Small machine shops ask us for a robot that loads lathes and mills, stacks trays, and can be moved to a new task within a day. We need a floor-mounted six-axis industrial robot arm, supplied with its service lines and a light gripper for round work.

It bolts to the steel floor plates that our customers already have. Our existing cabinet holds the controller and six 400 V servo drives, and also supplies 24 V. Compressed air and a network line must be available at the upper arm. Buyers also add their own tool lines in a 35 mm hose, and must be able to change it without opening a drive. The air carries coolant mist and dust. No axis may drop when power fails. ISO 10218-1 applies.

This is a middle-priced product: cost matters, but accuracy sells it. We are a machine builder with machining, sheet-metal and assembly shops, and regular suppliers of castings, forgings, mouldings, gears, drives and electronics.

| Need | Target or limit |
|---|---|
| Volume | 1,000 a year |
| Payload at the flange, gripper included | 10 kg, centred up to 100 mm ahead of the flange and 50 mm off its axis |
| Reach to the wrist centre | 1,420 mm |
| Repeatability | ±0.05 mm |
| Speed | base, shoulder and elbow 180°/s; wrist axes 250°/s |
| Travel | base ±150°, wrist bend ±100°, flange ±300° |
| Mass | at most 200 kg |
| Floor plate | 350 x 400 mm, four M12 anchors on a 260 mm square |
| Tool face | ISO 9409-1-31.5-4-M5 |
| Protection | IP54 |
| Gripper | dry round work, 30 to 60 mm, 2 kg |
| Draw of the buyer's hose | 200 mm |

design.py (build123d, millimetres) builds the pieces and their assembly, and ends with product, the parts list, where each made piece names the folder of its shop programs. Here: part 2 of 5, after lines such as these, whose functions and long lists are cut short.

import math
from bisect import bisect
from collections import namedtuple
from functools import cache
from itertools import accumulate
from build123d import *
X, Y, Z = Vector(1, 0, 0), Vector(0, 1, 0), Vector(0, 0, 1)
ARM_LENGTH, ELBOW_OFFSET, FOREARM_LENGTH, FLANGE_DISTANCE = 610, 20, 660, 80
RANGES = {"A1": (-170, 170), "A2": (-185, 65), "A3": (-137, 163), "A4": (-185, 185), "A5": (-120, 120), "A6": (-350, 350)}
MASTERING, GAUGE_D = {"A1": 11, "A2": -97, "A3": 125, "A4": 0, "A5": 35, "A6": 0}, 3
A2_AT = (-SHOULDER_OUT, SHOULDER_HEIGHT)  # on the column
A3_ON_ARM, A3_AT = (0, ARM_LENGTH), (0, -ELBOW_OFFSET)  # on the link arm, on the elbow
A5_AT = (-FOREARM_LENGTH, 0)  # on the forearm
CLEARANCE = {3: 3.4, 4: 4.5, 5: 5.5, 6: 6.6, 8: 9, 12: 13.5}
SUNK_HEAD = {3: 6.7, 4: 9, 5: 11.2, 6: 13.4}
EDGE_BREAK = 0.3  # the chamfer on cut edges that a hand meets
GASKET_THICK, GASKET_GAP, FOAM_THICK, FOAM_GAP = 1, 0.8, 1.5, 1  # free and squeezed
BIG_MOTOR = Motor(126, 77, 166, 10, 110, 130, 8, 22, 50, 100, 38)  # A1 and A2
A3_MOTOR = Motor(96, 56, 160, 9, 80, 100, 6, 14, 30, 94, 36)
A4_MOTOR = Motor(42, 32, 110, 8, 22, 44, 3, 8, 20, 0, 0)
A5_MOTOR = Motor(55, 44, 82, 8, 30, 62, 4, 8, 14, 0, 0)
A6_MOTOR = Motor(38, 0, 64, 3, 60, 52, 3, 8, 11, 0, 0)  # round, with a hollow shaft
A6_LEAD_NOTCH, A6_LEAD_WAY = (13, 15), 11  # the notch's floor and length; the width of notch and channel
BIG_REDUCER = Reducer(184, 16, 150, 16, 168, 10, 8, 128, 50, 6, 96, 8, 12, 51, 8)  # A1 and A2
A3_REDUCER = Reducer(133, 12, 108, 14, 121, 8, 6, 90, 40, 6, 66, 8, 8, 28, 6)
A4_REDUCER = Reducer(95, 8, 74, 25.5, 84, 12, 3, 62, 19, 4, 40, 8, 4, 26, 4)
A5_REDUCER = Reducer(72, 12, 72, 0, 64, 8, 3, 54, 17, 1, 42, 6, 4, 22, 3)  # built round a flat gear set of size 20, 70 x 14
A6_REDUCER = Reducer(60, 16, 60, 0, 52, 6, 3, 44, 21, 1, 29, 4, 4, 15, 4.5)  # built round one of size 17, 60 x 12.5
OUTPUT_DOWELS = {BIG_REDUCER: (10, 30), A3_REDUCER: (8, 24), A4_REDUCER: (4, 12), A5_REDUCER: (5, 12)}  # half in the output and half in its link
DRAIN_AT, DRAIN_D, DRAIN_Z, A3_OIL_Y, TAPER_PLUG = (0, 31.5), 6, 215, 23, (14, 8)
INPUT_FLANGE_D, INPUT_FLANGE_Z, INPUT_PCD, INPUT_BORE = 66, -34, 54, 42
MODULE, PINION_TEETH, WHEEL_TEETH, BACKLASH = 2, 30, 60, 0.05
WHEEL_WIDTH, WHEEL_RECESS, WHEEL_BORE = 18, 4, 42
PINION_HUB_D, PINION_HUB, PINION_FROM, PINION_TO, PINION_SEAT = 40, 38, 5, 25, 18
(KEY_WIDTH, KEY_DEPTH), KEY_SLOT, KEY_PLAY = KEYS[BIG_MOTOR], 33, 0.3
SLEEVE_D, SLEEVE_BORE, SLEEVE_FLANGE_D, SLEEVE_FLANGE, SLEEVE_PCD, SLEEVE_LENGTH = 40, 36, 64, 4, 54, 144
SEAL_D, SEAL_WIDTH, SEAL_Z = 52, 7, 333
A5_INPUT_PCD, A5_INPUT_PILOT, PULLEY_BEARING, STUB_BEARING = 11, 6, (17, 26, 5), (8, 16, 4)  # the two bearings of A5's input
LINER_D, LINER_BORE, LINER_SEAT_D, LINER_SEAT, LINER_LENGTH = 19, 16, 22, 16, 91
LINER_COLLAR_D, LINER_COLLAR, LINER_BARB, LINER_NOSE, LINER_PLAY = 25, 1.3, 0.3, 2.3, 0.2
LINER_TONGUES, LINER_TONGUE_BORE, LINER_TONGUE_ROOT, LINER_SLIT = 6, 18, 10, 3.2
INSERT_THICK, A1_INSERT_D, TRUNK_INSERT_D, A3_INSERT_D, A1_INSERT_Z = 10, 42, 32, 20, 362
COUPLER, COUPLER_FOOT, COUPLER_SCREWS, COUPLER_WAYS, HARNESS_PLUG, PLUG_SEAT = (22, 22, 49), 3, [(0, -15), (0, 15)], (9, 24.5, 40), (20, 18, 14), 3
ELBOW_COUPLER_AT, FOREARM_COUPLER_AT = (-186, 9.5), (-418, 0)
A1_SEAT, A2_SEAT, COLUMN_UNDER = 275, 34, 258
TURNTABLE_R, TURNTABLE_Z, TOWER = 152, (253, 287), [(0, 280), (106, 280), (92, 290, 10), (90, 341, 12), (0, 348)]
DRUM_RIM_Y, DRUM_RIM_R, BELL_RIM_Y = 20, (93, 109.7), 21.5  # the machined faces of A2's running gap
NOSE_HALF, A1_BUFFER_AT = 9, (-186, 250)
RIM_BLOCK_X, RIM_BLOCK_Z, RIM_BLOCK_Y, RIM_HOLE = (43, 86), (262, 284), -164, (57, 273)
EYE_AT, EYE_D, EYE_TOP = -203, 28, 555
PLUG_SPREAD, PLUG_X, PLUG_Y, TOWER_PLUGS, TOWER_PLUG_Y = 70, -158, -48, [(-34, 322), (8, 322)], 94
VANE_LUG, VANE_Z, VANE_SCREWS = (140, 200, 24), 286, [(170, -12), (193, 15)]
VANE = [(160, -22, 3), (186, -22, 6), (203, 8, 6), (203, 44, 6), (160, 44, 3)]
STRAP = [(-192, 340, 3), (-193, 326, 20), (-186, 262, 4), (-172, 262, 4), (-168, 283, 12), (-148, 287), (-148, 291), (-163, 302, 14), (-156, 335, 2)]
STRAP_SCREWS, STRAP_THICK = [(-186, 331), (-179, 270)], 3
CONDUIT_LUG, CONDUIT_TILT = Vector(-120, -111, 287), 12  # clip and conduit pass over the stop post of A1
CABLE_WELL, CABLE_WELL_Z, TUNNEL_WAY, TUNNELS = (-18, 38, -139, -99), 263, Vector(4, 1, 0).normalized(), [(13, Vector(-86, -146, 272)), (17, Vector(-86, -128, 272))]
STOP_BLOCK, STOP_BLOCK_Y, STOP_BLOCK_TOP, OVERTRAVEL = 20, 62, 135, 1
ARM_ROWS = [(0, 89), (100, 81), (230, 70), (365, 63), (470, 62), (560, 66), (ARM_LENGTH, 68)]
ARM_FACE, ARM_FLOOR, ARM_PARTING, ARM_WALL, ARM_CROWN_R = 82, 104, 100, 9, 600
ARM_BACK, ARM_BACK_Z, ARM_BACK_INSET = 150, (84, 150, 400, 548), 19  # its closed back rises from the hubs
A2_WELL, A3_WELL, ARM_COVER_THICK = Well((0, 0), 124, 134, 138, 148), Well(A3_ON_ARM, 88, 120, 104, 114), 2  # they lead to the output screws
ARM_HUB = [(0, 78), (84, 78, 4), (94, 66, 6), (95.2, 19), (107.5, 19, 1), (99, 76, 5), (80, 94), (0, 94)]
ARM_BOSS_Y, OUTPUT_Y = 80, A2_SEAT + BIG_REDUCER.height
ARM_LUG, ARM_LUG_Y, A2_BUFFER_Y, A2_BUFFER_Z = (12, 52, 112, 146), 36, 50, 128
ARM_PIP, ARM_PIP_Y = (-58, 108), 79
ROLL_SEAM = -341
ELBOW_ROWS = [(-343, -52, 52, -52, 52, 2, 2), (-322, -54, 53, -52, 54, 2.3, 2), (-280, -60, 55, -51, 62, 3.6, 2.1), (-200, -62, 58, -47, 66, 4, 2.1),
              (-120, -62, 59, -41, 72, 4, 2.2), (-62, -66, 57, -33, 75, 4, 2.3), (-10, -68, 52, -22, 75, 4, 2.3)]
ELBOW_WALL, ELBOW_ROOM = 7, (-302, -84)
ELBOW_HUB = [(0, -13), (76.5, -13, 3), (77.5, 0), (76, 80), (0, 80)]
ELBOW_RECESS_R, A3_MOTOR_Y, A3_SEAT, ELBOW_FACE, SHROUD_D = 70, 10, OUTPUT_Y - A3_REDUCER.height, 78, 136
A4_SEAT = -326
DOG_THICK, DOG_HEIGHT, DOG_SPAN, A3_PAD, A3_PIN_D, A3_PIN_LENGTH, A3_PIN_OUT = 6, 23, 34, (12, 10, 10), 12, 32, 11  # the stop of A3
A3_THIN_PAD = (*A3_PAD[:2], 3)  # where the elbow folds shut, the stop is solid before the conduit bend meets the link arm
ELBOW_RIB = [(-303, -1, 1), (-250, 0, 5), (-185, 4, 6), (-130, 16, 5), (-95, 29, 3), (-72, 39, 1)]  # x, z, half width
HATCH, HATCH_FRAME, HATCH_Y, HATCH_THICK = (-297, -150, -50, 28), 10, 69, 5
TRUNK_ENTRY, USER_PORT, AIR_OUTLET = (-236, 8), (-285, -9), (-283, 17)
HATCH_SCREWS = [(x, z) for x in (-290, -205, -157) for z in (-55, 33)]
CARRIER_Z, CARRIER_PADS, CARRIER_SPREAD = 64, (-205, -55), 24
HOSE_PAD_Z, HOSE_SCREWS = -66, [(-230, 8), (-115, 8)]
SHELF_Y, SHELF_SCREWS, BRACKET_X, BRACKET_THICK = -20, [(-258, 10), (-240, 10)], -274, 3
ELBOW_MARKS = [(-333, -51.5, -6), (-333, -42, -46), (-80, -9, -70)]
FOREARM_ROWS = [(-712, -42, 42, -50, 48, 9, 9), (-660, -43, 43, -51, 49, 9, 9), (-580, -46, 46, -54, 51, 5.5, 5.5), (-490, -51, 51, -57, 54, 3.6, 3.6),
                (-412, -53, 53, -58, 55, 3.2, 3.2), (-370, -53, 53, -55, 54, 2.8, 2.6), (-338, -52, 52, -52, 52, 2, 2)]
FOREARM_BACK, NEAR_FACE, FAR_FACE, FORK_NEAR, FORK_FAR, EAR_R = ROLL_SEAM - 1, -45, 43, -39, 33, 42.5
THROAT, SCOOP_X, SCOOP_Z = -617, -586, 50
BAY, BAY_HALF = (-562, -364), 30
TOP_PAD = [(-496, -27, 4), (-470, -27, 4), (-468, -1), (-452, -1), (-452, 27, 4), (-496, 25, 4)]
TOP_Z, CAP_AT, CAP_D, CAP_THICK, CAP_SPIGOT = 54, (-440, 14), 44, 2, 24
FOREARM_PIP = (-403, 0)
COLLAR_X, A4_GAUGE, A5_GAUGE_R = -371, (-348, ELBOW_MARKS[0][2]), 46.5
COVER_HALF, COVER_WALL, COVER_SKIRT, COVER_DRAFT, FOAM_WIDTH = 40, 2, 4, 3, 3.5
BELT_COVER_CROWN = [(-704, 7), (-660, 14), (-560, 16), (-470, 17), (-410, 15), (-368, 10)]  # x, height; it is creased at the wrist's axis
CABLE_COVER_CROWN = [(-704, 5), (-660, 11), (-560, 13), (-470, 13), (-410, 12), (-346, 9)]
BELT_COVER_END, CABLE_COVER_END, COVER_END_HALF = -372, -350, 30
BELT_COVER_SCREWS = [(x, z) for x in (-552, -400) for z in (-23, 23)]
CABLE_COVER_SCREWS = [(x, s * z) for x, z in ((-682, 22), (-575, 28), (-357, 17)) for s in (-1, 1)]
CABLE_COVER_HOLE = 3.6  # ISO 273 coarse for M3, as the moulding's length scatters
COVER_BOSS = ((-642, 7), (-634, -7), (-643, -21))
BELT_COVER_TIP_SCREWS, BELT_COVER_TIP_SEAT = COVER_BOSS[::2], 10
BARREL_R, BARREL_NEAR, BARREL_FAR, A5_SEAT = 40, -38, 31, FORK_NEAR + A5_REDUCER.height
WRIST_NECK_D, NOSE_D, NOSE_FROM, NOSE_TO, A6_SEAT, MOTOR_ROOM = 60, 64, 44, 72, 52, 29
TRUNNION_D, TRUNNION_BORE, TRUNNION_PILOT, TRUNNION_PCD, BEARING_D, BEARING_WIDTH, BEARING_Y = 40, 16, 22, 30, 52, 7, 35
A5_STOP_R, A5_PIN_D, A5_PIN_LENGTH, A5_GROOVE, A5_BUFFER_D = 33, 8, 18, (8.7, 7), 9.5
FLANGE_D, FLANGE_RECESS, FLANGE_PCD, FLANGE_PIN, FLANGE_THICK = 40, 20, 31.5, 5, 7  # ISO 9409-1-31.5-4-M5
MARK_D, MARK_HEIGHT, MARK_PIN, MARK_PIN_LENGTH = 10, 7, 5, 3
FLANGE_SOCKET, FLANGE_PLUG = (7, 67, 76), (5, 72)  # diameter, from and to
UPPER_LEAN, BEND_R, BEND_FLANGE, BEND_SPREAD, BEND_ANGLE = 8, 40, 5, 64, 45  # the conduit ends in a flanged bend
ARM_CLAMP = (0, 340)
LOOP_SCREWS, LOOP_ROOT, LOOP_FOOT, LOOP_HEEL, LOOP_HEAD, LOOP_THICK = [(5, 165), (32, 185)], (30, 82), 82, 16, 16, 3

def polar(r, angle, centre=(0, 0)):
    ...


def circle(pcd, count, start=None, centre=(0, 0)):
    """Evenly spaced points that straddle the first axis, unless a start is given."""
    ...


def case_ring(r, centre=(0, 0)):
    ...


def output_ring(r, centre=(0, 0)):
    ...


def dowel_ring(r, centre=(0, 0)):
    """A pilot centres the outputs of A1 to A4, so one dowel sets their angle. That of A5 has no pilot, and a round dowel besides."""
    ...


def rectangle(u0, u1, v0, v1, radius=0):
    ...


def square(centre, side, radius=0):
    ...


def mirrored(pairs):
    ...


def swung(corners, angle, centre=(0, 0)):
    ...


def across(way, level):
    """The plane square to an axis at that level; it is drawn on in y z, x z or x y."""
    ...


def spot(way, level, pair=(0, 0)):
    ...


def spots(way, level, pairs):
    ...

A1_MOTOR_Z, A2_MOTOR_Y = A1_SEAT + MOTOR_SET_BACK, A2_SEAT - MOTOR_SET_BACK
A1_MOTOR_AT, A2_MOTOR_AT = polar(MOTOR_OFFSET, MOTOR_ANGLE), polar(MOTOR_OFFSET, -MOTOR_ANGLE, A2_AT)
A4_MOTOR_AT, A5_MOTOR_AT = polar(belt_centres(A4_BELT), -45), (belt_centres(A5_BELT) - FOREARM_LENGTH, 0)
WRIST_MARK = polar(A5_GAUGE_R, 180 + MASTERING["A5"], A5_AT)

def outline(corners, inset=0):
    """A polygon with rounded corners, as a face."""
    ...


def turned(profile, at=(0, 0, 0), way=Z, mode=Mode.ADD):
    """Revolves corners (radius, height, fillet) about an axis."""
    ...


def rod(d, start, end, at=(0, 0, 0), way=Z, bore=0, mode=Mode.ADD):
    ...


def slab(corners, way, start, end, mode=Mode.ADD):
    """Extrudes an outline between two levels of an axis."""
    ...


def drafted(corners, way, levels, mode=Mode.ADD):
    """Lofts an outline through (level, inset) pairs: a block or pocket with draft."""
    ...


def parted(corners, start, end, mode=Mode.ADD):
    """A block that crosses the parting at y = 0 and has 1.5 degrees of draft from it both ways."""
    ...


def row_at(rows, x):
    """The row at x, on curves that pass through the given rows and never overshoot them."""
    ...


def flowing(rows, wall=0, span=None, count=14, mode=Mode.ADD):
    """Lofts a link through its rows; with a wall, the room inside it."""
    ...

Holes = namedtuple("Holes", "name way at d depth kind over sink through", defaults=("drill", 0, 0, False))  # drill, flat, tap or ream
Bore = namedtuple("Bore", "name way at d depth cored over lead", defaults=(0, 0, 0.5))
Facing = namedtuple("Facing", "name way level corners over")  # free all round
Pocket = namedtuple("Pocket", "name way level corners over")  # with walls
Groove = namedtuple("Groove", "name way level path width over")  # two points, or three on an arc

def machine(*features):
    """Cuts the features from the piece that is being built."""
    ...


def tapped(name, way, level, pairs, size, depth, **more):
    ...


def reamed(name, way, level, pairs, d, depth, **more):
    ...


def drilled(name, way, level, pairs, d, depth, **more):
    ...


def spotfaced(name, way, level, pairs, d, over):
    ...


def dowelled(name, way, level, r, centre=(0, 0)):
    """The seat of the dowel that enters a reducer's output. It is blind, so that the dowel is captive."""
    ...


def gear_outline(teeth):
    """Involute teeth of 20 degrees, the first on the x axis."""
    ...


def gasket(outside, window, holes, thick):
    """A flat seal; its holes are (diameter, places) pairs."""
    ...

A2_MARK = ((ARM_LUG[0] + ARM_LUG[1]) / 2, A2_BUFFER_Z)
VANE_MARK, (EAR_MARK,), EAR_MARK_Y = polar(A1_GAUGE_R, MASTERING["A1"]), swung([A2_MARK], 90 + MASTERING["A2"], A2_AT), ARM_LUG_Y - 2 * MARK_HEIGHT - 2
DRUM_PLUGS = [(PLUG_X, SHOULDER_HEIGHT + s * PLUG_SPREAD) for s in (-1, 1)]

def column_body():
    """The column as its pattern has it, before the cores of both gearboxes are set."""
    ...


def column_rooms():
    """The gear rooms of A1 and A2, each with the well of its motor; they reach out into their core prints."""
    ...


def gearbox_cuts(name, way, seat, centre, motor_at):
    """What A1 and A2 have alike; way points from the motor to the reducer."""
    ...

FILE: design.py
COLUMN_CUTS = [
    Bore("underside", -Z, spot(Z, COLUMN_UNDER), 310, 0, cored=176, over=7, lead=0),
    Bore("A1 reducer seat", -Z, spot(Z, COLUMN_UNDER), BIG_REDUCER.flange + 2, A1_SEAT - COLUMN_UNDER, cored=138),
    Facing("A1 motor face", Z, A1_MOTOR_Z, square(A1_MOTOR_AT, 136), 4),
    *gearbox_cuts("A1", -Z, A1_SEAT, (0, 0), A1_MOTOR_AT),
    Bore("seal seat", -Z, spot(Z, SEAL_Z), SEAL_D, SEAL_WIDTH),
    Bore("sleeve passage and seat of the cable insert", -Z, spot(Z, SEAL_Z + SEAL_WIDTH), A1_INSERT_D, A1_INSERT_Z - SEAL_Z - SEAL_WIDTH + 1, lead=0),
    Bore("A2 reducer seat", Y, spot(Y, A2_SEAT, A2_AT), 192, 0, cored=138, over=3, lead=0),
    *(Groove("A2 running gap", Y, DRUM_RIM_Y, [polar(sum(DRUM_RIM_R) / 2, a + b, A2_AT) for b in (-90, 0, 90)], DRUM_RIM_R[1] - DRUM_RIM_R[0], A2_SEAT - DRUM_RIM_Y + 2) for a in (0, 180)),
    spotfaced("zero mark seat", Y, EAR_MARK_Y, [EAR_MARK], 20, 3),
    reamed("zero mark", Y, EAR_MARK_Y, [EAR_MARK], MARK_PIN, 4),
    Facing("A2 motor face", -Y, A2_MOTOR_Y, square(A2_MOTOR_AT, 136), 3),
    *gearbox_cuts("A2", Y, A2_SEAT, A2_AT, A2_MOTOR_AT),
    spotfaced("A2 plug seats", -Y, PLUG_Y, DRUM_PLUGS, 33, 3),
    tapped("A2 plugs", -Y, PLUG_Y, DRUM_PLUGS, 20, 16),
    Holes("A2 oil ways", -Y, spots(Y, PLUG_Y + 18, DRUM_PLUGS), 12, 16),
    spotfaced("A1 plug seats", Y, TOWER_PLUG_Y, TOWER_PLUGS, 32, 3),
    tapped("A1 plugs", Y, TOWER_PLUG_Y, TOWER_PLUGS, 20, 16),
    Holes("A1 oil ways", Y, spots(Y, TOWER_PLUG_Y - 18, TOWER_PLUGS), 12, 22),
    Pocket("strap seat", -Y, -NOSE_HALF, [(-222, 228, 9), (-162, 228, 9), (-162, 334, 9), (-222, 352, 9)], 2),
    spotfaced("far buffer seat", Y, NOSE_HALF, [A1_BUFFER_AT], 22, 2),
    tapped("buffer studs", -Y, -NOSE_HALF, [A1_BUFFER_AT], 6, 2 * NOSE_HALF, through=True),
    tapped("strap screws", -Y, -NOSE_HALF, STRAP_SCREWS, 4, 9),
    Facing("rim blocks", -Y, RIM_BLOCK_Y, rectangle(-90, 90, 260, 286), 3),
    drilled("way of the probe's pin", -Y, -8, [EAR_MARK], GAUGE_D + 1, EAR_MARK_Y + 6),
    tapped("transport lock", -Y, RIM_BLOCK_Y, mirrored([RIM_HOLE]), 10, 12, sink=10 + 2 * EDGE_BREAK),
    Holes("conduit clamp seat", -Y, [CONDUIT_LUG], 32, 0, "flat", 3),
    Holes("conduit clamp stud", -Y, [CONDUIT_LUG], 8, 11, "tap"),
    spotfaced("lifting eye seat", Z, EYE_TOP, [(EYE_AT, 0)], 30, 14),
    tapped("lifting eye", Z, EYE_TOP, [(EYE_AT, 0)], 10, 20, sink=10 + 2 * EDGE_BREAK),  # for an eye bolt DIN 580 M10
    Pocket("vane seat", Z, VANE_Z, rectangle(157, VANE_LUG[1] + 14, -38, 38, 10.5), 3),
    Pocket("cable well", Z, CABLE_WELL_Z, rectangle(*CABLE_WELL, 10.5), TURNTABLE_Z[1] - CABLE_WELL_Z),
    tapped("vane screws", Z, VANE_Z, VANE_SCREWS, 5, 10),
]
COLUMN_TUNNELS = [Holes("way from the cable well to the conduit", -TUNNEL_WAY, [at], d, 80, over=8) for d, at in TUNNELS]  # they drain the well too


def make_column():
    with BuildPart() as column:
        add(column_body())
        add(column_rooms(), mode=Mode.SUBTRACT)
        machine(*COLUMN_CUTS, *COLUMN_TUNNELS)
    return column.part


def plate(corners, thick, holes, *cuts):
    """A flat piece. Its holes, (diameter, places) pairs, are cut with the outline; the cuts are machined."""
    with BuildPart() as flat:
        with BuildSketch():
            add(outline(corners))
            for d, places in holes:
                with Locations(*places):
                    Circle(d / 2, mode=Mode.SUBTRACT)
        extrude(amount=thick, dir=Z)
        machine(*cuts)
    return flat.part


def make_stop_strap():
    return plate(STRAP, STRAP_THICK, [(CLEARANCE[4], STRAP_SCREWS)])


VANE_HOLES = [reamed("zero mark", Z, STRAP_THICK, [VANE_MARK], MARK_PIN, STRAP_THICK, through=True)]


def make_zero_vane():
    return plate(VANE, STRAP_THICK, [(CLEARANCE[5], VANE_SCREWS)], *VANE_HOLES)


# ======== Link arm
def arm_outline(y, inset):
    """The arm seen along its axes: two hubs and the waisted flanks between them."""
    low, high = ARM_ROWS[0][1] - inset, ARM_ROWS[-1][1] - inset
    with BuildSketch(across(Y, y), mode=Mode.PRIVATE) as sketch:
        with BuildLine():
            for s in (-1, 1):
                Spline([(s * (half - inset), z) for z, half in ARM_ROWS])
            ThreePointArc((-low, 0), (0, -low), (low, 0))
            ThreePointArc((-high, ARM_LENGTH), (0, ARM_LENGTH + high), (high, ARM_LENGTH))
        make_face()
    return sketch.sketch.face()


def arm_loft(levels, mode=Mode.ADD):
    return loft([arm_outline(*level) for level in levels], ruled=True, mode=mode)


def arm_side(drop):
    """The arm's back as cast, seen from the side and lowered by drop."""
    levels = (A2_WELL.level + 2.5, ARM_BACK, ARM_BACK, A3_WELL.level + 2.5)
    return [(0, -100), (levels[0] - drop, -100), *((y - drop, z, 60) for y, z in zip(levels, ARM_BACK_Z)), (levels[-1] - drop, 700), (0, 700)]


A3_STOP_SWING = RANGES["A3"][1] + OVERTRAVEL / 2 + DOG_SPAN / 2 + math.degrees(math.asin((A3_PIN_D + 2 * A3_THIN_PAD[2]) / A3_REDUCER.pcd))
A3_STOP = polar(A3_REDUCER.pcd / 2, A3_STOP_SWING + 90, A3_ON_ARM)
A3_GAUGE, = swung([(ELBOW_MARKS[2][0], ELBOW_MARKS[2][2] + ELBOW_OFFSET)], MASTERING["A3"] - 90, A3_ON_ARM)
ARM_CLAMP_Y = ARM_BACK + 1


@cache
def link_arm_body():
    """The link arm as its pattern has it."""
    x0, x1, z0, z1 = ARM_LUG
    with BuildPart() as body:
        arm_loft([(ARM_FACE - 2, 19), (88, 9), (ARM_PARTING, 0), (ARM_BACK + 1, ARM_BACK_INSET)])
        rod(2 * ARM_CROWN_R, -100, 700, (0, ARM_FACE + ARM_CROWN_R, 0), mode=Mode.INTERSECT)
        slab(arm_side(0), X, -100, 100, Mode.INTERSECT)
        turned(ARM_HUB, way=Y)
        turned([(0, ARM_BOSS_Y - 2), (66, ARM_BOSS_Y - 2), (67, ARM_PARTING - 1), (0, ARM_PARTING - 1)], spot(Y, 0, A3_ON_ARM), Y)
        drafted(rectangle(x0 - 2, x1 + 2, z0, z1, 8), Y, [(ARM_LUG_Y + 2, 0), (76, -1.5), (88, -11)])
        drafted([(x0 + 6, 96), (x1 - 6, 86), (x1 - 6, z0 + 8), (x0 + 6, z0 + 8)], Y, [(ARM_LUG_Y + 4, 0), (86, -1.5)])
        turned([(0, ARM_LUG_Y - 2), (12, ARM_LUG_Y - 2), (13, ARM_LUG_Y + 4), (0, ARM_LUG_Y + 4)], spot(Y, 0, A2_MARK), Y)
        turned([(0, ARM_PIP_Y), (8.5, ARM_PIP_Y), (9.5, 92), (0, 92)], spot(Y, 0, ARM_PIP), Y)
        turned([(0, ARM_BOSS_Y - 2), (A3_PIN_D, ARM_BOSS_Y - 2), (A3_PIN_D + 1, 90), (0, 90)], spot(Y, 0, A3_STOP), Y)  # boss of the stop pin
        for at in spots(Y, ARM_BACK, [*LOOP_SCREWS, ARM_CLAMP]):
            turned([(0, -1), (14, -1), (12, 3), (0, 3)], at, Y)
    return body.part


@cache
def link_arm_room():
    """The hollow of the box; its core is held through the two wells."""
    with BuildPart() as room:
        arm_loft([(ARM_FACE + ARM_WALL + 1, 21), (ARM_PARTING + 2, ARM_WALL + 1.5), (ARM_BACK, ARM_BACK_INSET + ARM_WALL)])
        slab(arm_side(ARM_WALL), X, -100, 100, Mode.INTERSECT)
        slab(rectangle(-90, 90, 34, ARM_LENGTH - 22, 60), Y, 0, ARM_BACK, Mode.INTERSECT)
        for well, hub in ((A2_WELL, 72), (A3_WELL, 76)):
            at, r = spot(Y, 0, well.at), well.d / 2 - 2
            turned([(0, ARM_FACE), (hub + 14, ARM_FACE), (hub, ARM_FLOOR + 2, 5), (0, ARM_FLOOR + 2)], at, Y, Mode.SUBTRACT)
            turned([(0, ARM_FLOOR + 2), (r, ARM_FLOOR + 2), (r, well.level + 1), (r - 2, well.level + 35), (0, well.level + 35)], at, Y)
    return room.part


def well_screws(well, centre=(0, 0)):
    return circle(well.pcd, 4, centre=centre)


LINK_ARM_CUTS = [
    *(cut for well in (A2_WELL, A3_WELL) for cut in (
        Pocket("cover face", Y, well.level, rectangle(-well.pcd / 2 - 20, well.pcd / 2 + 20, *(well.at[1] + s * (well.cover / 2 + 5) for s in (-1, 1)), 10.5), 4),
        Bore("well and screw seat", Y, spot(Y, well.level, well.at), well.d, well.level - ARM_FLOOR, lead=0),
        tapped("cover screws", Y, well.level, well_screws(well, well.at), 4, 10))),
    spotfaced("seats of conduit bracket and clamp", Y, ARM_CLAMP_Y, [*LOOP_SCREWS, ARM_CLAMP], 28, 3),
    tapped("conduit bracket screws", Y, ARM_CLAMP_Y, LOOP_SCREWS, 6, ARM_WALL + 2, through=True),
    tapped("conduit clamp stud", Y, ARM_CLAMP_Y, [ARM_CLAMP], 8, ARM_WALL + 2, through=True),
    Bore("rim of the bell", -Y, spot(Y, BELL_RIM_Y), 220, 0, cored=184, over=3, lead=0),
    Bore("A2 hub floor", -Y, spot(Y, ARM_BOSS_Y), 158, 0, over=3, lead=0),
    Bore("A2 carrier pilot", -Y, spot(Y, ARM_BOSS_Y), BIG_REDUCER.output, OUTPUT_Y - ARM_BOSS_Y),
    drilled("A2 output screws", -Y, OUTPUT_Y, output_ring(BIG_REDUCER), CLEARANCE[12], ARM_FLOOR - OUTPUT_Y),
    dowelled("A2 output dowel", -Y, OUTPUT_Y, BIG_REDUCER),
    Facing("A3 hub face", -Y, ARM_BOSS_Y, square(A3_ON_ARM, 150), 3),
    Bore("A3 carrier pilot", -Y, spot(Y, ARM_BOSS_Y, A3_ON_ARM), A3_REDUCER.output, OUTPUT_Y - ARM_BOSS_Y),
    drilled("A3 output screws", -Y, OUTPUT_Y, output_ring(A3_REDUCER, A3_ON_ARM), CLEARANCE[8], ARM_FLOOR - OUTPUT_Y),
    dowelled("A3 output dowel", -Y, OUTPUT_Y, A3_REDUCER, A3_ON_ARM),
    reamed("A3 stop pin", -Y, ARM_BOSS_Y, [A3_STOP], A3_PIN_D - 0.04, A3_PIN_LENGTH - A3_PIN_OUT + 6, through=True),
    reamed("gauge hole of A3", -Y, ARM_FACE, [A3_GAUGE], GAUGE_D, 5),
    spotfaced("zero mark seat", -Y, ARM_LUG_Y, [A2_MARK], 26, 3),
    reamed("zero mark", -Y, ARM_LUG_Y, [A2_MARK], MARK_PIN, 4),
    *(Pocket("buffer seat", -Y, A2_BUFFER_Y + 11, rectangle(x, x + s * 15, ARM_LUG[2] - 2, ARM_LUG[3] + 6, 6.2), 25) for x, s in zip(ARM_LUG, (-1, 1))),
]
ARM_BUFFER_STUDS = [tapped("buffer stud", way, x, [(A2_BUFFER_Y, A2_BUFFER_Z)], 6, 10) for x, way in zip(ARM_LUG, (-X, X))]


def make_link_arm():  # its sections are sized for the alloy as cast, for the shop can't heat treat it
    with BuildPart() as arm:
        add(link_arm_body())
        add(link_arm_room(), mode=Mode.SUBTRACT)
        machine(*LINK_ARM_CUTS, *ARM_BUFFER_STUDS)
    return arm.part


def make_arm_cover(well=A2_WELL):
    with BuildPart() as cover:
        with BuildSketch():
            Circle(well.cover / 2)
            with Locations(*well_screws(well)):
                Circle(CLEARANCE[4] / 2, mode=Mode.SUBTRACT)
        extrude(amount=ARM_COVER_THICK)
    return cover.part


def make_small_arm_cover():
    return make_arm_cover(A3_WELL)


# ======== Elbow
def near_side(rows, x, z):
    """Where the near flank of a flowing link lies."""
    _, z0, z1, y0, _, _, near = row_at(rows, x)
    return y0 * (1 - abs((2 * z - z0 - z1) / (z1 - z0)) ** near) ** (1 / near)


A3_MARK_Y, ELBOW_COVER_Y = ARM_BOSS_Y - MARK_HEIGHT - 1, HATCH_Y + GASKET_GAP + HATCH_THICK
A3_MARK = ELBOW_MARKS[2][::2]


@cache
def elbow_body():
    """The elbow housing as its pattern has it."""
    x0, x1, z0, z1 = HATCH
    hub = spot(Y, 0, A3_AT)
    with BuildPart() as body:
        flowing(ELBOW_ROWS)
        ridges = []
        for x, z, half in ELBOW_RIB:  # the raised streak along the near flank
            y = near_side(ELBOW_ROWS, x, z)
            ridges.append(across(X, x) * outline([(y + 6, z - half - 4), (y - half / 2, z - half / 3), (y - half / 2, z + half / 3), (y + 6, z + half + 1)]))
        loft(ridges)
        turned(ELBOW_HUB, hub, Y)
        drafted(rectangle(x0 - HATCH_FRAME, x1 + HATCH_FRAME, z0 - HATCH_FRAME, z1 + HATCH_FRAME, 14), Y, [(-20, 16), (0, -1.2), (HATCH_Y + 2, 0)])
        for x in CARRIER_PADS:
            parted(rectangle(x - 10, x + 10, 34, CARRIER_Z + 2.5, 3), -CARRIER_SPREAD - 8, CARRIER_SPREAD + 8)
        for x, y in HOSE_SCREWS:
            parted(rectangle(x - 9, x + 9, HOSE_PAD_Z - 2.5, -54, 3), -3, y + 9)
        x, y, z = ELBOW_MARKS[1]  # lugs of the zero marks; that of A3 runs across to the link arm
        parted(rectangle(x - 7, x + 7, z - 7, z + 14, 6), y - 1.5, 6)
        x, y, z = ELBOW_MARKS[2]
        parted([(x - 8, z - 8, 7), (x + 6, z - 8, 7), (x + 24, z + 8), (x + 7, z + 36), (x - 8, z + 36)], y - 1.5, A3_MARK_Y + 1.5)
        turned([(0, 82), (65, 82), (64, A3_SEAT + 2), (51, A3_SEAT + 2), (50, 31, 2), (38, 31), (37, 24), (0, 24)], hub, Y, Mode.SUBTRACT)
    return body.part


@cache
def elbow_recess():
    """The well of motor 3."""
    with BuildPart() as room:
        turned([(0, 8), (ELBOW_RECESS_R, 8, 3), (ELBOW_RECESS_R + 0.3, 0), (ELBOW_RECESS_R - 1, -60), (0, -60)], spot(Y, 0, A3_AT), Y)
    return room.part


@cache
def elbow_room():
    """The room of drive 4, open to the reducer's bore and to the hatch."""
    x0, x1, z0, z1 = HATCH
    with BuildPart() as room:
        flowing(ELBOW_ROWS, ELBOW_WALL, ELBOW_ROOM, 9)
        turned([(0, -375), (45, -368), (45, A4_SEAT - 2), (34, A4_SEAT - 2), (34, -295), (0, -295)], way=X)
        drafted(rectangle(x0, x1, z0, z1, 11), Y, [(20, 2), (HATCH_Y + 2, 2.5), (HATCH_Y + 30, 3.5)])
        slab(rectangle(BRACKET_X + 2, -230, -22, 24, 4), Y, -60, SHELF_Y + 2, Mode.SUBTRACT)
    return room.part


ELBOW_CUTS = [
    Facing("hub face", Y, ELBOW_FACE, square(A3_AT, 158), 3),
    Bore("A3 reducer seat", Y, spot(Y, ELBOW_FACE, A3_AT), SHROUD_D, ELBOW_FACE - A3_SEAT, cored=98),
    Bore("A3 reducer pilot", Y, spot(Y, A3_SEAT, A3_AT), A3_REDUCER.body, A3_REDUCER.depth + 1, cored=98, lead=1),
    tapped("A3 case screws", Y, A3_SEAT, case_ring(A3_REDUCER, A3_AT), A3_REDUCER.screw, 15),
    Pocket("hatch face", Y, HATCH_Y, rectangle(HATCH[0] - 14, HATCH[1] + 14, HATCH[2] - 14, HATCH[3] + 14, 11), 4),
    Pocket("hatch", Y, 22, rectangle(*HATCH, 9), HATCH_Y - 22),
    Pocket("motor shelf", Y, SHELF_Y, rectangle(BRACKET_X - 6, -222, -28, 27, 9), 3),
    tapped("motor bracket screws", Y, SHELF_Y, SHELF_SCREWS, 5, 11),
    tapped("hatch screws", Y, HATCH_Y, HATCH_SCREWS, 4, 9),
    Bore("A3 motor face", -Y, spot(Y, A3_MOTOR_Y, A3_AT), 130, 0, over=3, lead=0),
    Bore("A3 motor pilot", -Y, spot(Y, A3_MOTOR_Y, A3_AT), A3_MOTOR.pilot, 15, lead=1),
    tapped("A3 motor screws", -Y, A3_MOTOR_Y, circle(A3_MOTOR.pcd, 4, centre=A3_AT), A3_MOTOR.screw, 12.5),
    *(cut for x, y, z in ELBOW_MARKS for cut in (spotfaced("zero mark seat", -Y, y, [(x, z)], MARK_D + 1, 3), reamed("zero mark", -Y, y, [(x, z)], MARK_PIN, 4))),
    spotfaced("zero mark seat", Y, A3_MARK_Y, [A3_MARK], MARK_D + 1, 3),
    reamed("zero mark", Y, A3_MARK_Y, [A3_MARK], MARK_PIN, 4),
    *(Holes("way of the probe's pin", way, [spot(Y, y, A3_MARK)], GAUGE_D + 1, 42) for way, y in ((-Y, ELBOW_MARKS[2][1]), (Y, A3_MARK_Y))),
    Facing("roll seam", -X, ROLL_SEAM, square((0, 0), 110), 3),
    Bore("A4 reducer seat", -X, spot(X, ROLL_SEAM), A4_REDUCER.flange + 1, A4_SEAT - ROLL_SEAM, cored=66),
    Bore("A4 reducer pilot", -X, spot(X, A4_SEAT), A4_REDUCER.body, 26, cored=66),
    tapped("A4 case screws", -X, A4_SEAT, case_ring(A4_REDUCER), A4_REDUCER.screw, 9),
    Facing("carrier pads", Z, CARRIER_Z, rectangle(-220, -40, -35, 35), 3),
    tapped("carrier screws", Z, CARRIER_Z, [(x, s * CARRIER_SPREAD) for x in CARRIER_PADS for s in (-1, 1)], 6, 13),
    Facing("hose plate pads", -Z, HOSE_PAD_Z, rectangle(-246, -100, -10, 24), 3),
    tapped("hose plate screws", -Z, HOSE_PAD_Z, HOSE_SCREWS, 5, 15, through=True),
]
MOTOR_3_WAY = Holes("cable way to motor 3", Vector(1, -1, 0).normalized(), [Vector(-66, -12, -24)], A3_INSERT_D, 36, over=9)
A3_PLUGS = [(spot(Y, A3_OIL_Y, A3_AT) + way * 76.5, way) for way in (X, -Z)]  # with the forearm level, oil is filled up to the first and drained by the second
ELBOW_DRILLINGS = [MOTOR_3_WAY, *(hole for at, way in A3_PLUGS for hole in (Holes("A3 oil plug", way, [at], TAPER_PLUG[0], 11, "tap", 1), Holes("A3 oil way", way, [at], 8, 42, over=1)))]


def make_elbow_housing():
    with BuildPart() as elbow:
        add(elbow_body())
        add([elbow_room(), elbow_recess()], mode=Mode.SUBTRACT)
        machine(*ELBOW_CUTS, *ELBOW_DRILLINGS)
    return elbow.part


DOG = [c[:2] for c in rectangle(A3_REDUCER.body / 2 + 0.2, A3_REDUCER.flange / 2 + 0.5, 0, DOG_HEIGHT)]
DOG_CUTS = [*(Pocket("flank of the tooth", Z, DOG_THICK, swung(rectangle(44, 77, 0, s * 24, 8.2), 180 + s * DOG_SPAN / 2), DOG_HEIGHT - DOG_THICK) for s in (-1, 1)),
            Groove("ring", Z, DOG_THICK, [polar(A3_REDUCER.pcd / 2, a) for a in (-150, 0, 150)], 17, DOG_HEIGHT - DOG_THICK),
            drilled("screw holes", Z, DOG_THICK, case_ring(A3_REDUCER), A3_REDUCER.screw + 0.4, DOG_THICK)]


def make_stop_dog():  # a ring under all of the reducer's case screws, with one tooth
    return revolved(DOG, *DOG_CUTS)


def make_block(size):
    with BuildPart() as block:
        Box(*size, align=(Align.CENTER, Align.CENTER, Align.MIN))
    return block.part


BEND_SCREWS = circle(BEND_SPREAD, 2, UPPER_LEAN, TRUNK_ENTRY)
ELBOW_COVER = rectangle(*(edge + s * (HATCH_FRAME + 1) for edge, s in zip(HATCH, (-1, 1, -1, 1))), 15)
ELBOW_COVER_HOLES = [tapped(name, -Z, 0, places, d, HATCH_THICK, through=True) for name, places, d in (
    ("bend screws", BEND_SCREWS, 5), ("coupler screws", swung(COUPLER_SCREWS, 0, ELBOW_COUPLER_AT), 3), ("socket and air coupling", [USER_PORT, AIR_OUTLET], 16))]
ELBOW_GASKET = (ELBOW_COVER, rectangle(*HATCH, 9), [(CLEARANCE[4], HATCH_SCREWS)], GASKET_THICK)


def make_elbow_cover():
    return plate(ELBOW_COVER, HATCH_THICK, [(CLEARANCE[4], HATCH_SCREWS), (TRUNK_INSERT_D, [TRUNK_ENTRY])], *ELBOW_COVER_HOLES)


def make_elbow_gasket():
    return gasket(*ELBOW_GASKET)


def angle_section(u, v, along, up, thick):
    """The section of a bent angle whose outer corner is at u, v; its inner radius is one thickness."""
    a, b = math.copysign(thick, along), math.copysign(thick, up)
    return [(u, v, 2 * thick), (u + along, v), (u + along, v + b), (u + a, v + b, thick), (u + a, v + up), (u, v + up)]


BRACKET_FOOT, BRACKET_SLOT = 42, 6
BRACKET_FACE = [(SHELF_Y, -24), (SHELF_Y + 10, -24), (3, -47, 3), (47, -47, 9), (47, 2, 3), (20, 24, 3), (SHELF_Y, 24)]
A4_MOTOR_SCREWS = circle(A4_MOTOR.pcd, 2, 45, A4_MOTOR_AT)
BRACKET_HOLES = [(A4_MOTOR.pilot + 0.2, [A4_MOTOR_AT]), (CLEARANCE[3], A4_MOTOR_SCREWS)]


def make_motor_bracket():
    with BuildPart() as bracket:
        slab(angle_section(BRACKET_X, SHELF_Y, BRACKET_FOOT, 70, BRACKET_THICK), Z, -50, 30)
        slab(BRACKET_FACE, X, BRACKET_X, BRACKET_X + BRACKET_FOOT, Mode.INTERSECT)
        machine(*(drilled("hole", -X, BRACKET_X, places, d, BRACKET_THICK) for d, places in BRACKET_HOLES))
        with BuildSketch(across(Y, SHELF_Y)):  # slots to tighten the belt
            with Locations(*SHELF_SCREWS):
                SlotCenterToCenter(BRACKET_SLOT, CLEARANCE[5], rotation=90)
        extrude(amount=-BRACKET_THICK, mode=Mode.SUBTRACT)
        with BuildSketch(across(X, BRACKET_X)):  # the liner is clear at each setting
            SlotCenterToCenter(BRACKET_SLOT, LINER_D + 2, rotation=90)
        extrude(amount=BRACKET_THICK, mode=Mode.SUBTRACT)
    return bracket.part

# ======== Forearm and wrist
@cache
def fork_room():
    """The gap of the fork, scooped above and below so that the wrist's nose can tilt back."""
    with BuildPart() as room:
        ends = ((-SCOOP_Z - 15, SCOOP_X + 12), (-11, THROAT), (11, THROAT), (SCOOP_Z + 15, SCOOP_X + 12))
        loft([across(Z, z) * outline([(-730, FORK_NEAR + 1.5), (x, FORK_NEAR + 1.5, 3 + abs(z) / 8), (x, FORK_FAR, abs(z) / 3), (-730, FORK_FAR)]) for z, x in ends], ruled=True)
    return room.part


@cache
def forearm_body():
    with BuildPart() as body:
        flowing(FOREARM_ROWS, count=16)
        drafted(TOP_PAD, Z, [(42, -1), (TOP_Z + 4, 0)])
        slab(rectangle(CAP_AT[0] - CAP_D / 2, CAP_AT[0] + CAP_D / 2, -1, CAP_AT[1]), Z, 36, TOP_Z + 4)
        rod(CAP_D, 36, TOP_Z + 4, (*CAP_AT, 0))
        with BuildSketch(across(Z, 46)):
            with Locations(FOREARM_PIP):
                Ellipse(17, 6)
        extrude(amount=12)
        tip, back = -FOREARM_LENGTH - EAR_R - 1, FOREARM_BACK + 3
        parted([(back, -TOP_Z - 3), (back, TOP_Z + 3), (-612, TOP_Z + 3), (tip, 34, 42), (tip, -34, 42), (-612, -TOP_Z - 3)], NEAR_FACE - 20, FAR_FACE + 2, Mode.INTERSECT)
        slab([(tip - 1, NEAR_FACE - 2), (COLLAR_X, NEAR_FACE - 2), (COLLAR_X + 8, NEAR_FACE - 20), (tip - 1, NEAR_FACE - 20)], Z, -70, 70, Mode.SUBTRACT)
        turned([(0, NEAR_FACE - 2), (7, NEAR_FACE - 2), (7.5, FORK_NEAR + 2), (0, FORK_NEAR + 2)], spot(Y, 0, WRIST_MARK), Y)
    return body.part


@cache
def forearm_bay():
    """The room of motor 5, and the pocket that lightens the root of the fork; they reach out into their core print."""
    with BuildPart() as room:
        drafted(rectangle(BAY[0], BAY[1] - 4, -BAY_HALF, BAY_HALF, 10), Y, [(FORK_NEAR + 2, -0.5), (FAR_FACE + 2, -2.6), (FAR_FACE + 30, -1.5)])
        drafted(rectangle(THROAT + 16, BAY[0] + 10, -19, 19, 10), Y, [(FORK_NEAR + 4, 0), (FAR_FACE + 2, -2), (FAR_FACE + 29, -1)])
    return room.part


A5_MOTOR_SCREWS = circle(A5_MOTOR.pcd, 4, centre=A5_MOTOR_AT)
A5_OUTPUT_SCREWS, A5_DOWELS = (swung(holes, 90, A5_AT) for holes in (output_ring(A5_REDUCER), dowel_ring(A5_REDUCER)))
A5_STOP_PIN = polar(A5_STOP_R, 0, A5_AT)
FOREARM_CUTS = [
    Facing("far cover face", Y, FAR_FACE, rectangle(-708, -336, -50, 50), 3),
    Pocket("back wall of the bay", Y, FORK_NEAR, rectangle(BAY[1] - 19, BAY[1], -BAY_HALF, BAY_HALF, 8.5), FAR_FACE - FORK_NEAR),
    Pocket("floor of the bay", Y, FORK_NEAR, rectangle(BAY[0], BAY[1] - 1, -BAY_HALF, BAY_HALF, 8.5), 3),
    Bore("bearing seat, H7: the outer ring slides", Y, spot(Y, FAR_FACE, A5_AT), BEARING_D + 0.02, FAR_FACE - BEARING_Y + 0.3),
    Bore("trunnion passage", Y, spot(Y, BEARING_Y, A5_AT), BEARING_D - 4, 3, lead=0),
    reamed("A5 stop pin", Y, FAR_FACE, [A5_STOP_PIN], A5_PIN_D - 0.03, FAR_FACE - FORK_FAR + 1, through=True),
    tapped("cable cover screws", Y, FAR_FACE, CABLE_COVER_SCREWS, 3, 7),
    tapped("coupler screws", -Y, NEAR_FACE, swung(COUPLER_SCREWS, 0, FOREARM_COUPLER_AT), 3, FORK_NEAR - NEAR_FACE, through=True),
    Pocket("near cover face", -Y, NEAR_FACE, rectangle(-708, COLLAR_X, -56, 56, 10.5), 3),
    Bore("seat of the pulley's bearing", -Y, spot(Y, NEAR_FACE, A5_AT), PULLEY_BEARING[1] - 0.01, PULLEY_BEARING[2]),
    Bore("pulley passage", -Y, spot(Y, NEAR_FACE + PULLEY_BEARING[2], A5_AT), PULLEY_BEARING[1] - 2, 4, lead=0),
    drilled("A5 output screws", -Y, NEAR_FACE, A5_OUTPUT_SCREWS, CLEARANCE[4], 9, sink=SUNK_HEAD[4]),
    reamed("A5 dowel", -Y, NEAR_FACE, A5_DOWELS[:1], OUTPUT_DOWELS[A5_REDUCER][0] - 0.03, 9, through=True),
    reamed("A5 diamond dowel", -Y, NEAR_FACE, A5_DOWELS[1:], OUTPUT_DOWELS[A5_REDUCER][0], 8, through=True),
    *(Groove("belt tensioning slot", -Y, FORK_NEAR + 1, [(x - 2, z), (x + 2, z)], width, 7)
      for width, places in ((A5_MOTOR.pilot + 0.2, [A5_MOTOR_AT]), (CLEARANCE[4], A5_MOTOR_SCREWS)) for x, z in places),
    drilled("belt cover screws", -Y, NEAR_FACE, BELT_COVER_SCREWS, CLEARANCE[3], 7),
    tapped("belt cover tip screws", -Y, NEAR_FACE, BELT_COVER_TIP_SCREWS, 3, 8, through=True),
    spotfaced("seat of the gauge hole", -Y, ELBOW_MARKS[0][1], [A4_GAUGE], 7, 3),
    reamed("gauge hole of A4", -Y, ELBOW_MARKS[0][1], [A4_GAUGE], GAUGE_D, 6),
    Facing("roll seam", X, FOREARM_BACK, square((0, 0), 110), 3),
    Bore("A4 output pilot", X, spot(X, FOREARM_BACK), A4_REDUCER.output, 3),
    Bore("relief for the input shaft", X, spot(X, FOREARM_BACK - 3), 30, 3),
    Bore("liner seat", X, spot(X, FOREARM_BACK - 6), LINER_SEAT_D, 20),
    drilled("A4 output screws", X, FOREARM_BACK - 3, output_ring(A4_REDUCER), CLEARANCE[4], 22),
    dowelled("A4 output dowel", X, FOREARM_BACK - 3, A4_REDUCER),
    Pocket("inner face of the near ear", -X, BARREL_R + 1 - FOREARM_LENGTH, rectangle(FORK_NEAR, FORK_NEAR + 22, -62, 62, 10.5), 88),
    Facing("top pads", Z, TOP_Z, rectangle(-500, -384, -30, 38), 3),
    Bore("cap seat", Z, spot(Z, TOP_Z - 1, CAP_AT), CAP_D + 0.4, 0, over=1, lead=0),
    Bore("service opening", Z, spot(Z, TOP_Z - 1, CAP_AT), CAP_SPIGOT, TOP_Z - BAY_HALF, lead=1),
    Groove("notch to pry the cap out", Z, TOP_Z - 3, [polar(r, 90, CAP_AT) for r in (CAP_D / 2 - 1, CAP_D / 2 + 5)], 7, 3),
    reamed("zero mark", -Y, NEAR_FACE, [WRIST_MARK], MARK_PIN, 8, through=True),
]


def make_forearm():
    with BuildPart() as forearm:
        add(forearm_body())
        add([fork_room(), forearm_bay()], mode=Mode.SUBTRACT)
        machine(*FOREARM_CUTS)
    return forearm.part


def cover_outline(end, inset=0):
    tip, half, end_half = inset - FOREARM_LENGTH - COVER_HALF, COVER_HALF - inset, COVER_END_HALF - inset
    return [(tip, -half, half - 0.5), (end - 50, -half, 150), (end - inset, -end_half, 6 - inset), (end - inset, end_half, 6 - inset), (end - 50, half, 150), (tip, half, half - 0.5)]


def cover_shape(crown, end, inset):
    """A side cover, solid, lying on z = 0: a drafted skirt under a crown. With an inset, the room inside it."""
    with BuildPart() as shape:
        for rows in (crown[:2], [row_at(crown[1:], crown[1][0] + (crown[-1][0] - crown[1][0]) * k / 7) for k in range(8)]):
            for x, height in rows:
                with BuildSketch(across(X, x)):
                    with BuildLine():
                        arc = ThreePointArc((-COVER_HALF - 1, COVER_SKIRT - inset), (0, height - inset), (COVER_HALF + 1, COVER_SKIRT - inset))
                        Polyline(arc @ 1, (COVER_HALF + 1, -2), (-COVER_HALF - 1, -2), arc @ 0)
                    make_face()
            loft()
        drafted(cover_outline(end), Z, [(-0.5 * inset, inset), (20, inset + 20 * math.tan(math.radians(COVER_DRAFT)))], Mode.INTERSECT)
        if inset:  # inside, skirt and crown meet in a radius of half the wall
            fillet([e for e in shape.edges() if e.bounding_box().min.Z > 0], COVER_WALL / 2)
    return shape.part


def cover_feet(places, bore):
    """The screws draw a cover down on these, which sets the squeeze of its seal."""
    for at in places:
        turned([(bore / 2, 0), (bore / 2 + 0.03, -FOAM_GAP), (2.95, -FOAM_GAP), (3, 0)], (*at, 0))


@cache
def belt_cover_outside():
    shape = cover_shape(BELT_COVER_CROWN, BELT_COVER_END, 0)
    with BuildPart() as outside:
        with BuildSketch():  # the curved pad beside the wrist axis
            with BuildLine() as middle:
                ThreePointArc(*COVER_BOSS)
            SlotArc(middle.wire(), 11)
        extrude(amount=20)
        with Locations((0, 0, 0.8)):
            add(shape, mode=Mode.INTERSECT)
        add(shape)
        for at in BELT_COVER_TIP_SCREWS:
            turned([(0, 0), (1.6, 0), (1.75, BELT_COVER_TIP_SEAT - 1.6), (3.4, BELT_COVER_TIP_SEAT + 0.05), (3.6, 18), (0, 18)], (*at, 0), mode=Mode.SUBTRACT)
    return outside.part


@cache
def belt_cover_room():
    with BuildPart() as room:
        add(cover_shape(BELT_COVER_CROWN, BELT_COVER_END, COVER_WALL))
        for x, y in BELT_COVER_SCREWS:  # bosses for thread-forming screws from inside
            turned([(1.2, 0), (3.1, 0), (3.5, 18), (0, 18), (0, 9), (1.1, 9)], (x, y, 0), mode=Mode.SUBTRACT)
        for at in BELT_COVER_TIP_SCREWS:
            turned([(0, 0), (3.2, 0), (3.4, BELT_COVER_TIP_SEAT - 2.5), (5, BELT_COVER_TIP_SEAT - 1), (5.3, 20), (0, 20)], (*at, 0), mode=Mode.SUBTRACT)
    return room.part


def make_belt_cover():
    with BuildPart() as cover:
        add(belt_cover_outside())
        add(belt_cover_room(), mode=Mode.SUBTRACT)
        cover_feet(BELT_COVER_SCREWS, 2.4)
        cover_feet(BELT_COVER_TIP_SCREWS, 3.2)
    return cover.part


@cache
def cable_cover_outside():
    with BuildPart() as outside:
        add(cover_shape(CABLE_COVER_CROWN, CABLE_COVER_END, 0))
        for x, y in CABLE_COVER_SCREWS:
            turned([(0, 0), (CABLE_COVER_HOLE / 2, 0), (CABLE_COVER_HOLE / 2, COVER_WALL), (3.1, COVER_WALL), (3.5, 18), (0, 18)], (x, y, 0), mode=Mode.SUBTRACT)
    return outside.part


@cache
def cable_cover_room():
    with BuildPart() as room:
        add(cover_shape(CABLE_COVER_CROWN, CABLE_COVER_END, COVER_WALL))
        for x, y in CABLE_COVER_SCREWS:
            turned([(0, 0), (4.8, 0), (5.3, 20), (0, 20)], (x, y, 0), mode=Mode.SUBTRACT)
    return room.part


def make_cable_cover():
    with BuildPart() as cover:
        add(cable_cover_outside())
        add(cable_cover_room(), mode=Mode.SUBTRACT)
        cover_feet(CABLE_COVER_SCREWS, CABLE_COVER_HOLE)
    return cover.part


BELT_COVER_SEAL, CABLE_COVER_SEAL = ((cover_outline(end), cover_outline(end, FOAM_WIDTH), [], FOAM_THICK) for end in (BELT_COVER_END, CABLE_COVER_END))


def make_belt_cover_seal():
    return gasket(*BELT_COVER_SEAL)


def make_cable_cover_seal():
    return gasket(*CABLE_COVER_SEAL)


@cache
def wrist_casting():
    with BuildPart() as casting:
        turned([(0, BARREL_NEAR - 4), (BARREL_R, BARREL_NEAR - 4, 3), (BARREL_R, BARREL_FAR + 4, 6), (0, BARREL_FAR + 4)], way=Y)
        turned([(0, 10), (WRIST_NECK_D / 2, 10), (WRIST_NECK_D / 2, NOSE_FROM - 1), (NOSE_D / 2, NOSE_FROM, 1), (NOSE_D / 2, NOSE_TO + 4), (0, NOSE_TO + 4)], way=-X)
        drafted(rectangle(-NOSE_TO - 2.8, 50, BARREL_NEAR - 3, BARREL_FAR + 3), Z, [(-BARREL_R - 1, 1), (0, 0), (BARREL_R + 1, 1)], Mode.INTERSECT)
    return casting.part


def lead_channel(end, mode=Mode.ADD):
    """It is cored beside the bore of motor 6, whose leads lie in it as the motor slides in."""
    rod(A6_LEAD_WAY, 0, end, (0, A6_MOTOR.square / 2, 0), -X, mode=mode)


A5_STOP_SWING = RANGES["A5"][1] + OVERTRAVEL + 2 * math.degrees(math.asin((A5_PIN_D + A5_BUFFER_D) / 4 / A5_STOP_R))
WRIST_CUTS = [
    Facing("near face", -Y, BARREL_NEAR, square((0, 0), 82), 4),
    Bore("A5 reducer seat", -Y, spot(Y, BARREL_NEAR), A5_REDUCER.flange, A5_SEAT - BARREL_NEAR),
    tapped("A5 case screws", -Y, A5_SEAT, case_ring(A5_REDUCER), 3, 6),
    reamed("gauge hole of A5", -Y, -NOSE_D / 2, [(-A5_GAUGE_R, 0)], GAUGE_D, 4),
    Bore("far face", Y, spot(Y, BARREL_FAR), 84, 0, over=4, lead=0),
    Bore("trunnion pilot and cable way", Y, spot(Y, BARREL_FAR), TRUNNION_PILOT, 17),
    Groove("way of the gripper's lead", Y, 14, [(0, 0), (17, 0)], 8, BARREL_FAR - 14),
    Groove("A5 stop groove", Y, BARREL_FAR - A5_GROOVE[1], [polar(A5_STOP_R, a) for a in (-A5_STOP_SWING, 0, A5_STOP_SWING)], *A5_GROOVE),
    tapped("trunnion screws", Y, BARREL_FAR, circle(TRUNNION_PCD, 4), 3, 8),
    Facing("nose", -X, -NOSE_TO, square((0, 0), 66), 3),
    Bore("A6 reducer seat", -X, spot(X, -NOSE_TO), A6_REDUCER.flange, NOSE_TO - A6_SEAT + A6_MOTOR.flange),
    Holes("A6 motor room", -X, [spot(X, A6_MOTOR.flange - A6_SEAT)], A6_MOTOR.square + 1, A6_SEAT - A6_MOTOR.flange + MOTOR_ROOM, "flat"),
    tapped("A6 case screws", -X, A6_MOTOR.flange - A6_SEAT, case_ring(A6_REDUCER), 3, 7),
    Groove("zero notch of A6", -X, 1.5 - NOSE_TO, [(0, NOSE_D / 2 + s * 4) for s in (-1, 1)], GAUGE_D, 1.5),
]


def make_wrist_body():
    with BuildPart() as wrist:
        add(wrist_casting())
        lead_channel(A6_SEAT, Mode.SUBTRACT)
        machine(*WRIST_CUTS)
    return wrist.part


# ======== Turned pieces of the joints
def revolved(profile, *cuts):
    with BuildPart() as piece:
        turned(profile)
        machine(*cuts)
    return piece.part


PINION_TIP, WHEEL_TIP = MODULE * (PINION_TEETH / 2 + 1), MODULE * (WHEEL_TEETH / 2 + 1)
PINION = [(BIG_MOTOR.shaft / 2 + 0.5, -PINION_HUB), (PINION_HUB_D / 2 - 0.5, -PINION_HUB), (PINION_HUB_D / 2, 0.5 - PINION_HUB), (PINION_HUB_D / 2, PINION_FROM - 1.5),
          (PINION_HUB_D / 2 + 1.5, PINION_FROM), (PINION_TIP - 1, PINION_FROM), (PINION_TIP, PINION_FROM + 1), (PINION_TIP, PINION_TO - 1), (PINION_TIP - 1, PINION_TO),
          (5.5, PINION_TO), (5.5, PINION_SEAT), (3.3, PINION_SEAT), (3.3, 0), (BIG_MOTOR.shaft / 2, 0), (BIG_MOTOR.shaft / 2, 0.5 - PINION_HUB)]
KEYWAY_RELIEF = drilled("run-out of the keyway", X, PINION_HUB_D / 2, [(0, KEY_SLOT - PINION_HUB)], KEY_WIDTH + 1, (PINION_HUB_D - BIG_MOTOR.shaft) / 2 + 1)
WHEEL = [(WHEEL_BORE / 2, 0), (WHEEL_TIP - 1, 0), (WHEEL_TIP, 1), (WHEEL_TIP, WHEEL_WIDTH - 1), (WHEEL_TIP - 1, WHEEL_WIDTH), (INPUT_FLANGE_D / 2 + 0.5, WHEEL_WIDTH),
         (INPUT_FLANGE_D / 2, WHEEL_WIDTH - 0.5), (INPUT_FLANGE_D / 2, WHEEL_WIDTH - WHEEL_RECESS), (WHEEL_BORE / 2, WHEEL_WIDTH - WHEEL_RECESS)]
WHEEL_HOLES = drilled("screw holes", -Z, 0, circle(INPUT_PCD, 6), CLEARANCE[5], WHEEL_WIDTH - WHEEL_RECESS)


def cut_teeth(teeth, start, end):  # the flanks stay as hobbed and hardened, for the shop has no gear grinder
    with BuildSketch(Plane.XY.offset(start), mode=Mode.PRIVATE) as gaps:
        Circle(MODULE * (teeth / 2 + 2))
        add(gear_outline(teeth), mode=Mode.SUBTRACT)
    extrude(gaps.sketch, end - start, dir=Z, mode=Mode.SUBTRACT)


def make_drive_pinion():
    with BuildPart() as pinion:
        turned(PINION)
        machine(KEYWAY_RELIEF)
        slab(rectangle(0, BIG_MOTOR.shaft / 2 + KEY_DEPTH, -KEY_WIDTH / 2, KEY_WIDTH / 2), Z, -PINION_HUB, KEY_SLOT - PINION_HUB, Mode.SUBTRACT)
        cut_teeth(PINION_TEETH, PINION_FROM, PINION_TO)
    return pinion.part


def make_centre_gear():
    with BuildPart() as wheel:
        turned(WHEEL)
        machine(WHEEL_HOLES)
        cut_teeth(WHEEL_TEETH, 0, WHEEL_WIDTH)
    return wheel.part


SLEEVE = [(SLEEVE_BORE / 2 + 1, -SLEEVE_FLANGE), (SLEEVE_FLANGE_D / 2 - 0.5, -SLEEVE_FLANGE), (SLEEVE_FLANGE_D / 2, 0.5 - SLEEVE_FLANGE), (SLEEVE_FLANGE_D / 2, 0), (SLEEVE_D / 2, 0),
          (SLEEVE_D / 2, SLEEVE_LENGTH - 2), (SLEEVE_D / 2 - 0.8, SLEEVE_LENGTH), (SLEEVE_BORE / 2 + 0.8, SLEEVE_LENGTH), (SLEEVE_BORE / 2, SLEEVE_LENGTH - 0.8), (SLEEVE_BORE / 2, 1 - SLEEVE_FLANGE)]
SLEEVE_HOLES = drilled("screw holes", -Z, -SLEEVE_FLANGE, circle(SLEEVE_PCD, 3), CLEARANCE[4], SLEEVE_FLANGE)


def make_cable_sleeve():
    return revolved(SLEEVE, SLEEVE_HOLES)


LINER_GRIP = LINER_SEAT_D / 2 + 0.01
LINER = [(LINER_TONGUE_BORE / 2 + 0.5, -LINER_NOSE), (LINER_GRIP - LINER_BARB, -LINER_NOSE),
         (LINER_GRIP + LINER_BARB, -LINER_PLAY - 0.4), (LINER_GRIP + LINER_BARB, -LINER_PLAY), (LINER_GRIP, -LINER_PLAY),  # the barb
         (LINER_GRIP, LINER_SEAT), (LINER_COLLAR_D / 2, LINER_SEAT), (LINER_COLLAR_D / 2, LINER_SEAT + LINER_COLLAR), (LINER_D / 2, LINER_SEAT + LINER_COLLAR),  # the collar
         (LINER_D / 2, LINER_LENGTH - 0.5), (LINER_D / 2 - 0.4, LINER_LENGTH), (LINER_BORE / 2, LINER_LENGTH),
         (LINER_BORE / 2, LINER_TONGUE_ROOT + 4), (LINER_TONGUE_BORE / 2, LINER_TONGUE_ROOT + 1), (LINER_TONGUE_BORE / 2, 0.5 - LINER_NOSE)]
LINER_SLITS = [Groove("slit", -Z, LINER_TONGUE_ROOT, [polar(s * LINER_COLLAR_D / 2, 360 * k / LINER_TONGUES) for s in (-1, 1)], LINER_SLIT, LINER_TONGUE_ROOT + LINER_NOSE)
               for k in range(LINER_TONGUES // 2)]


def make_cable_liner():  # its collar lies on the forearm's back wall, and its barbed tongues snap out inside the bay
    return revolved(LINER, *LINER_SLITS)


CAP_FIT, CAP_RING, CAP_GROOVE = CAP_SPIGOT / 2 - 0.05, (21, 2), (21, -5.6, -2.8)  # a slip fit, held and sealed by its O-ring
CAP = [(0, -8), (CAP_FIT - 0.5, -8), (CAP_FIT, -7), (CAP_FIT, 0), (CAP_D / 2, 0), (CAP_D / 2, CAP_THICK - 0.5), (CAP_D / 2 - 0.5, CAP_THICK), (0, CAP_THICK)]


def make_top_cap():
    with BuildPart() as cap:
        turned(CAP)
        rod(CAP_SPIGOT, *CAP_GROOVE[1:], bore=CAP_GROOVE[0], mode=Mode.SUBTRACT)
    return cap.part


TRUNNION_TOP, TRUNNION_GRIP = BEARING_Y + BEARING_WIDTH - BARREL_FAR + 2, TRUNNION_D / 2 + 0.005  # k5
TRUNNION = [(TRUNNION_BORE / 2, -2), (TRUNNION_PILOT / 2 - 0.5, -2), (TRUNNION_PILOT / 2 - 0.02, -1.5), (TRUNNION_PILOT / 2 - 0.02, 0), (TRUNNION_D / 2 - 0.5, 0), (TRUNNION_GRIP, 0.5),
            (TRUNNION_GRIP, TRUNNION_TOP - 2), (TRUNNION_D / 2 + 1.5, TRUNNION_TOP - 2), (TRUNNION_D / 2 + 1.5, TRUNNION_TOP), (TRUNNION_BORE / 2 + 2, TRUNNION_TOP), (TRUNNION_BORE / 2, TRUNNION_TOP - 2)]
TRUNNION_HOLES = drilled("screw holes", Z, TRUNNION_TOP, circle(TRUNNION_PCD, 4), CLEARANCE[3], TRUNNION_TOP, sink=SUNK_HEAD[3])


def make_trunnion():
    return revolved(TRUNNION, TRUNNION_HOLES)


FLANGE_BORE, FLANGE_RECESS_DEPTH, FLANGE_BACK, FLANGE_SPIGOT = FLANGE_SOCKET[0] + 0.1, 4, -FLANGE_THICK - 2.5, A6_REDUCER.shaft / 2 + 0.04
FLANGE = [(FLANGE_BORE / 2, FLANGE_BACK), (FLANGE_SPIGOT - 0.5, FLANGE_BACK), (FLANGE_SPIGOT, FLANGE_BACK + 0.5), (FLANGE_SPIGOT, -FLANGE_THICK),
          (FLANGE_D / 2 - 0.02, -FLANGE_THICK), (FLANGE_D / 2 - 0.02, -0.5), (FLANGE_D / 2 - 0.5, 0), (FLANGE_RECESS / 2 + 0.3, 0),
          (FLANGE_RECESS / 2, -0.3), (FLANGE_RECESS / 2, -FLANGE_RECESS_DEPTH), (FLANGE_BORE / 2, -FLANGE_RECESS_DEPTH)]
FLANGE_PIN_ANGLE, TOOL_PIN_LENGTH, TOOL_PIN_HEAD = 45, 10, 6.2  # the locating hole is free for the tool's own pin; that of the gripper is tight in its adapter
FLANGE_DOWEL_ANGLE, FLANGE_DOWEL_D, FLANGE_DOWEL_HEAD = 22.5, 4, 4  # this dowel is tight in the flange's back, and its head enters the reducer
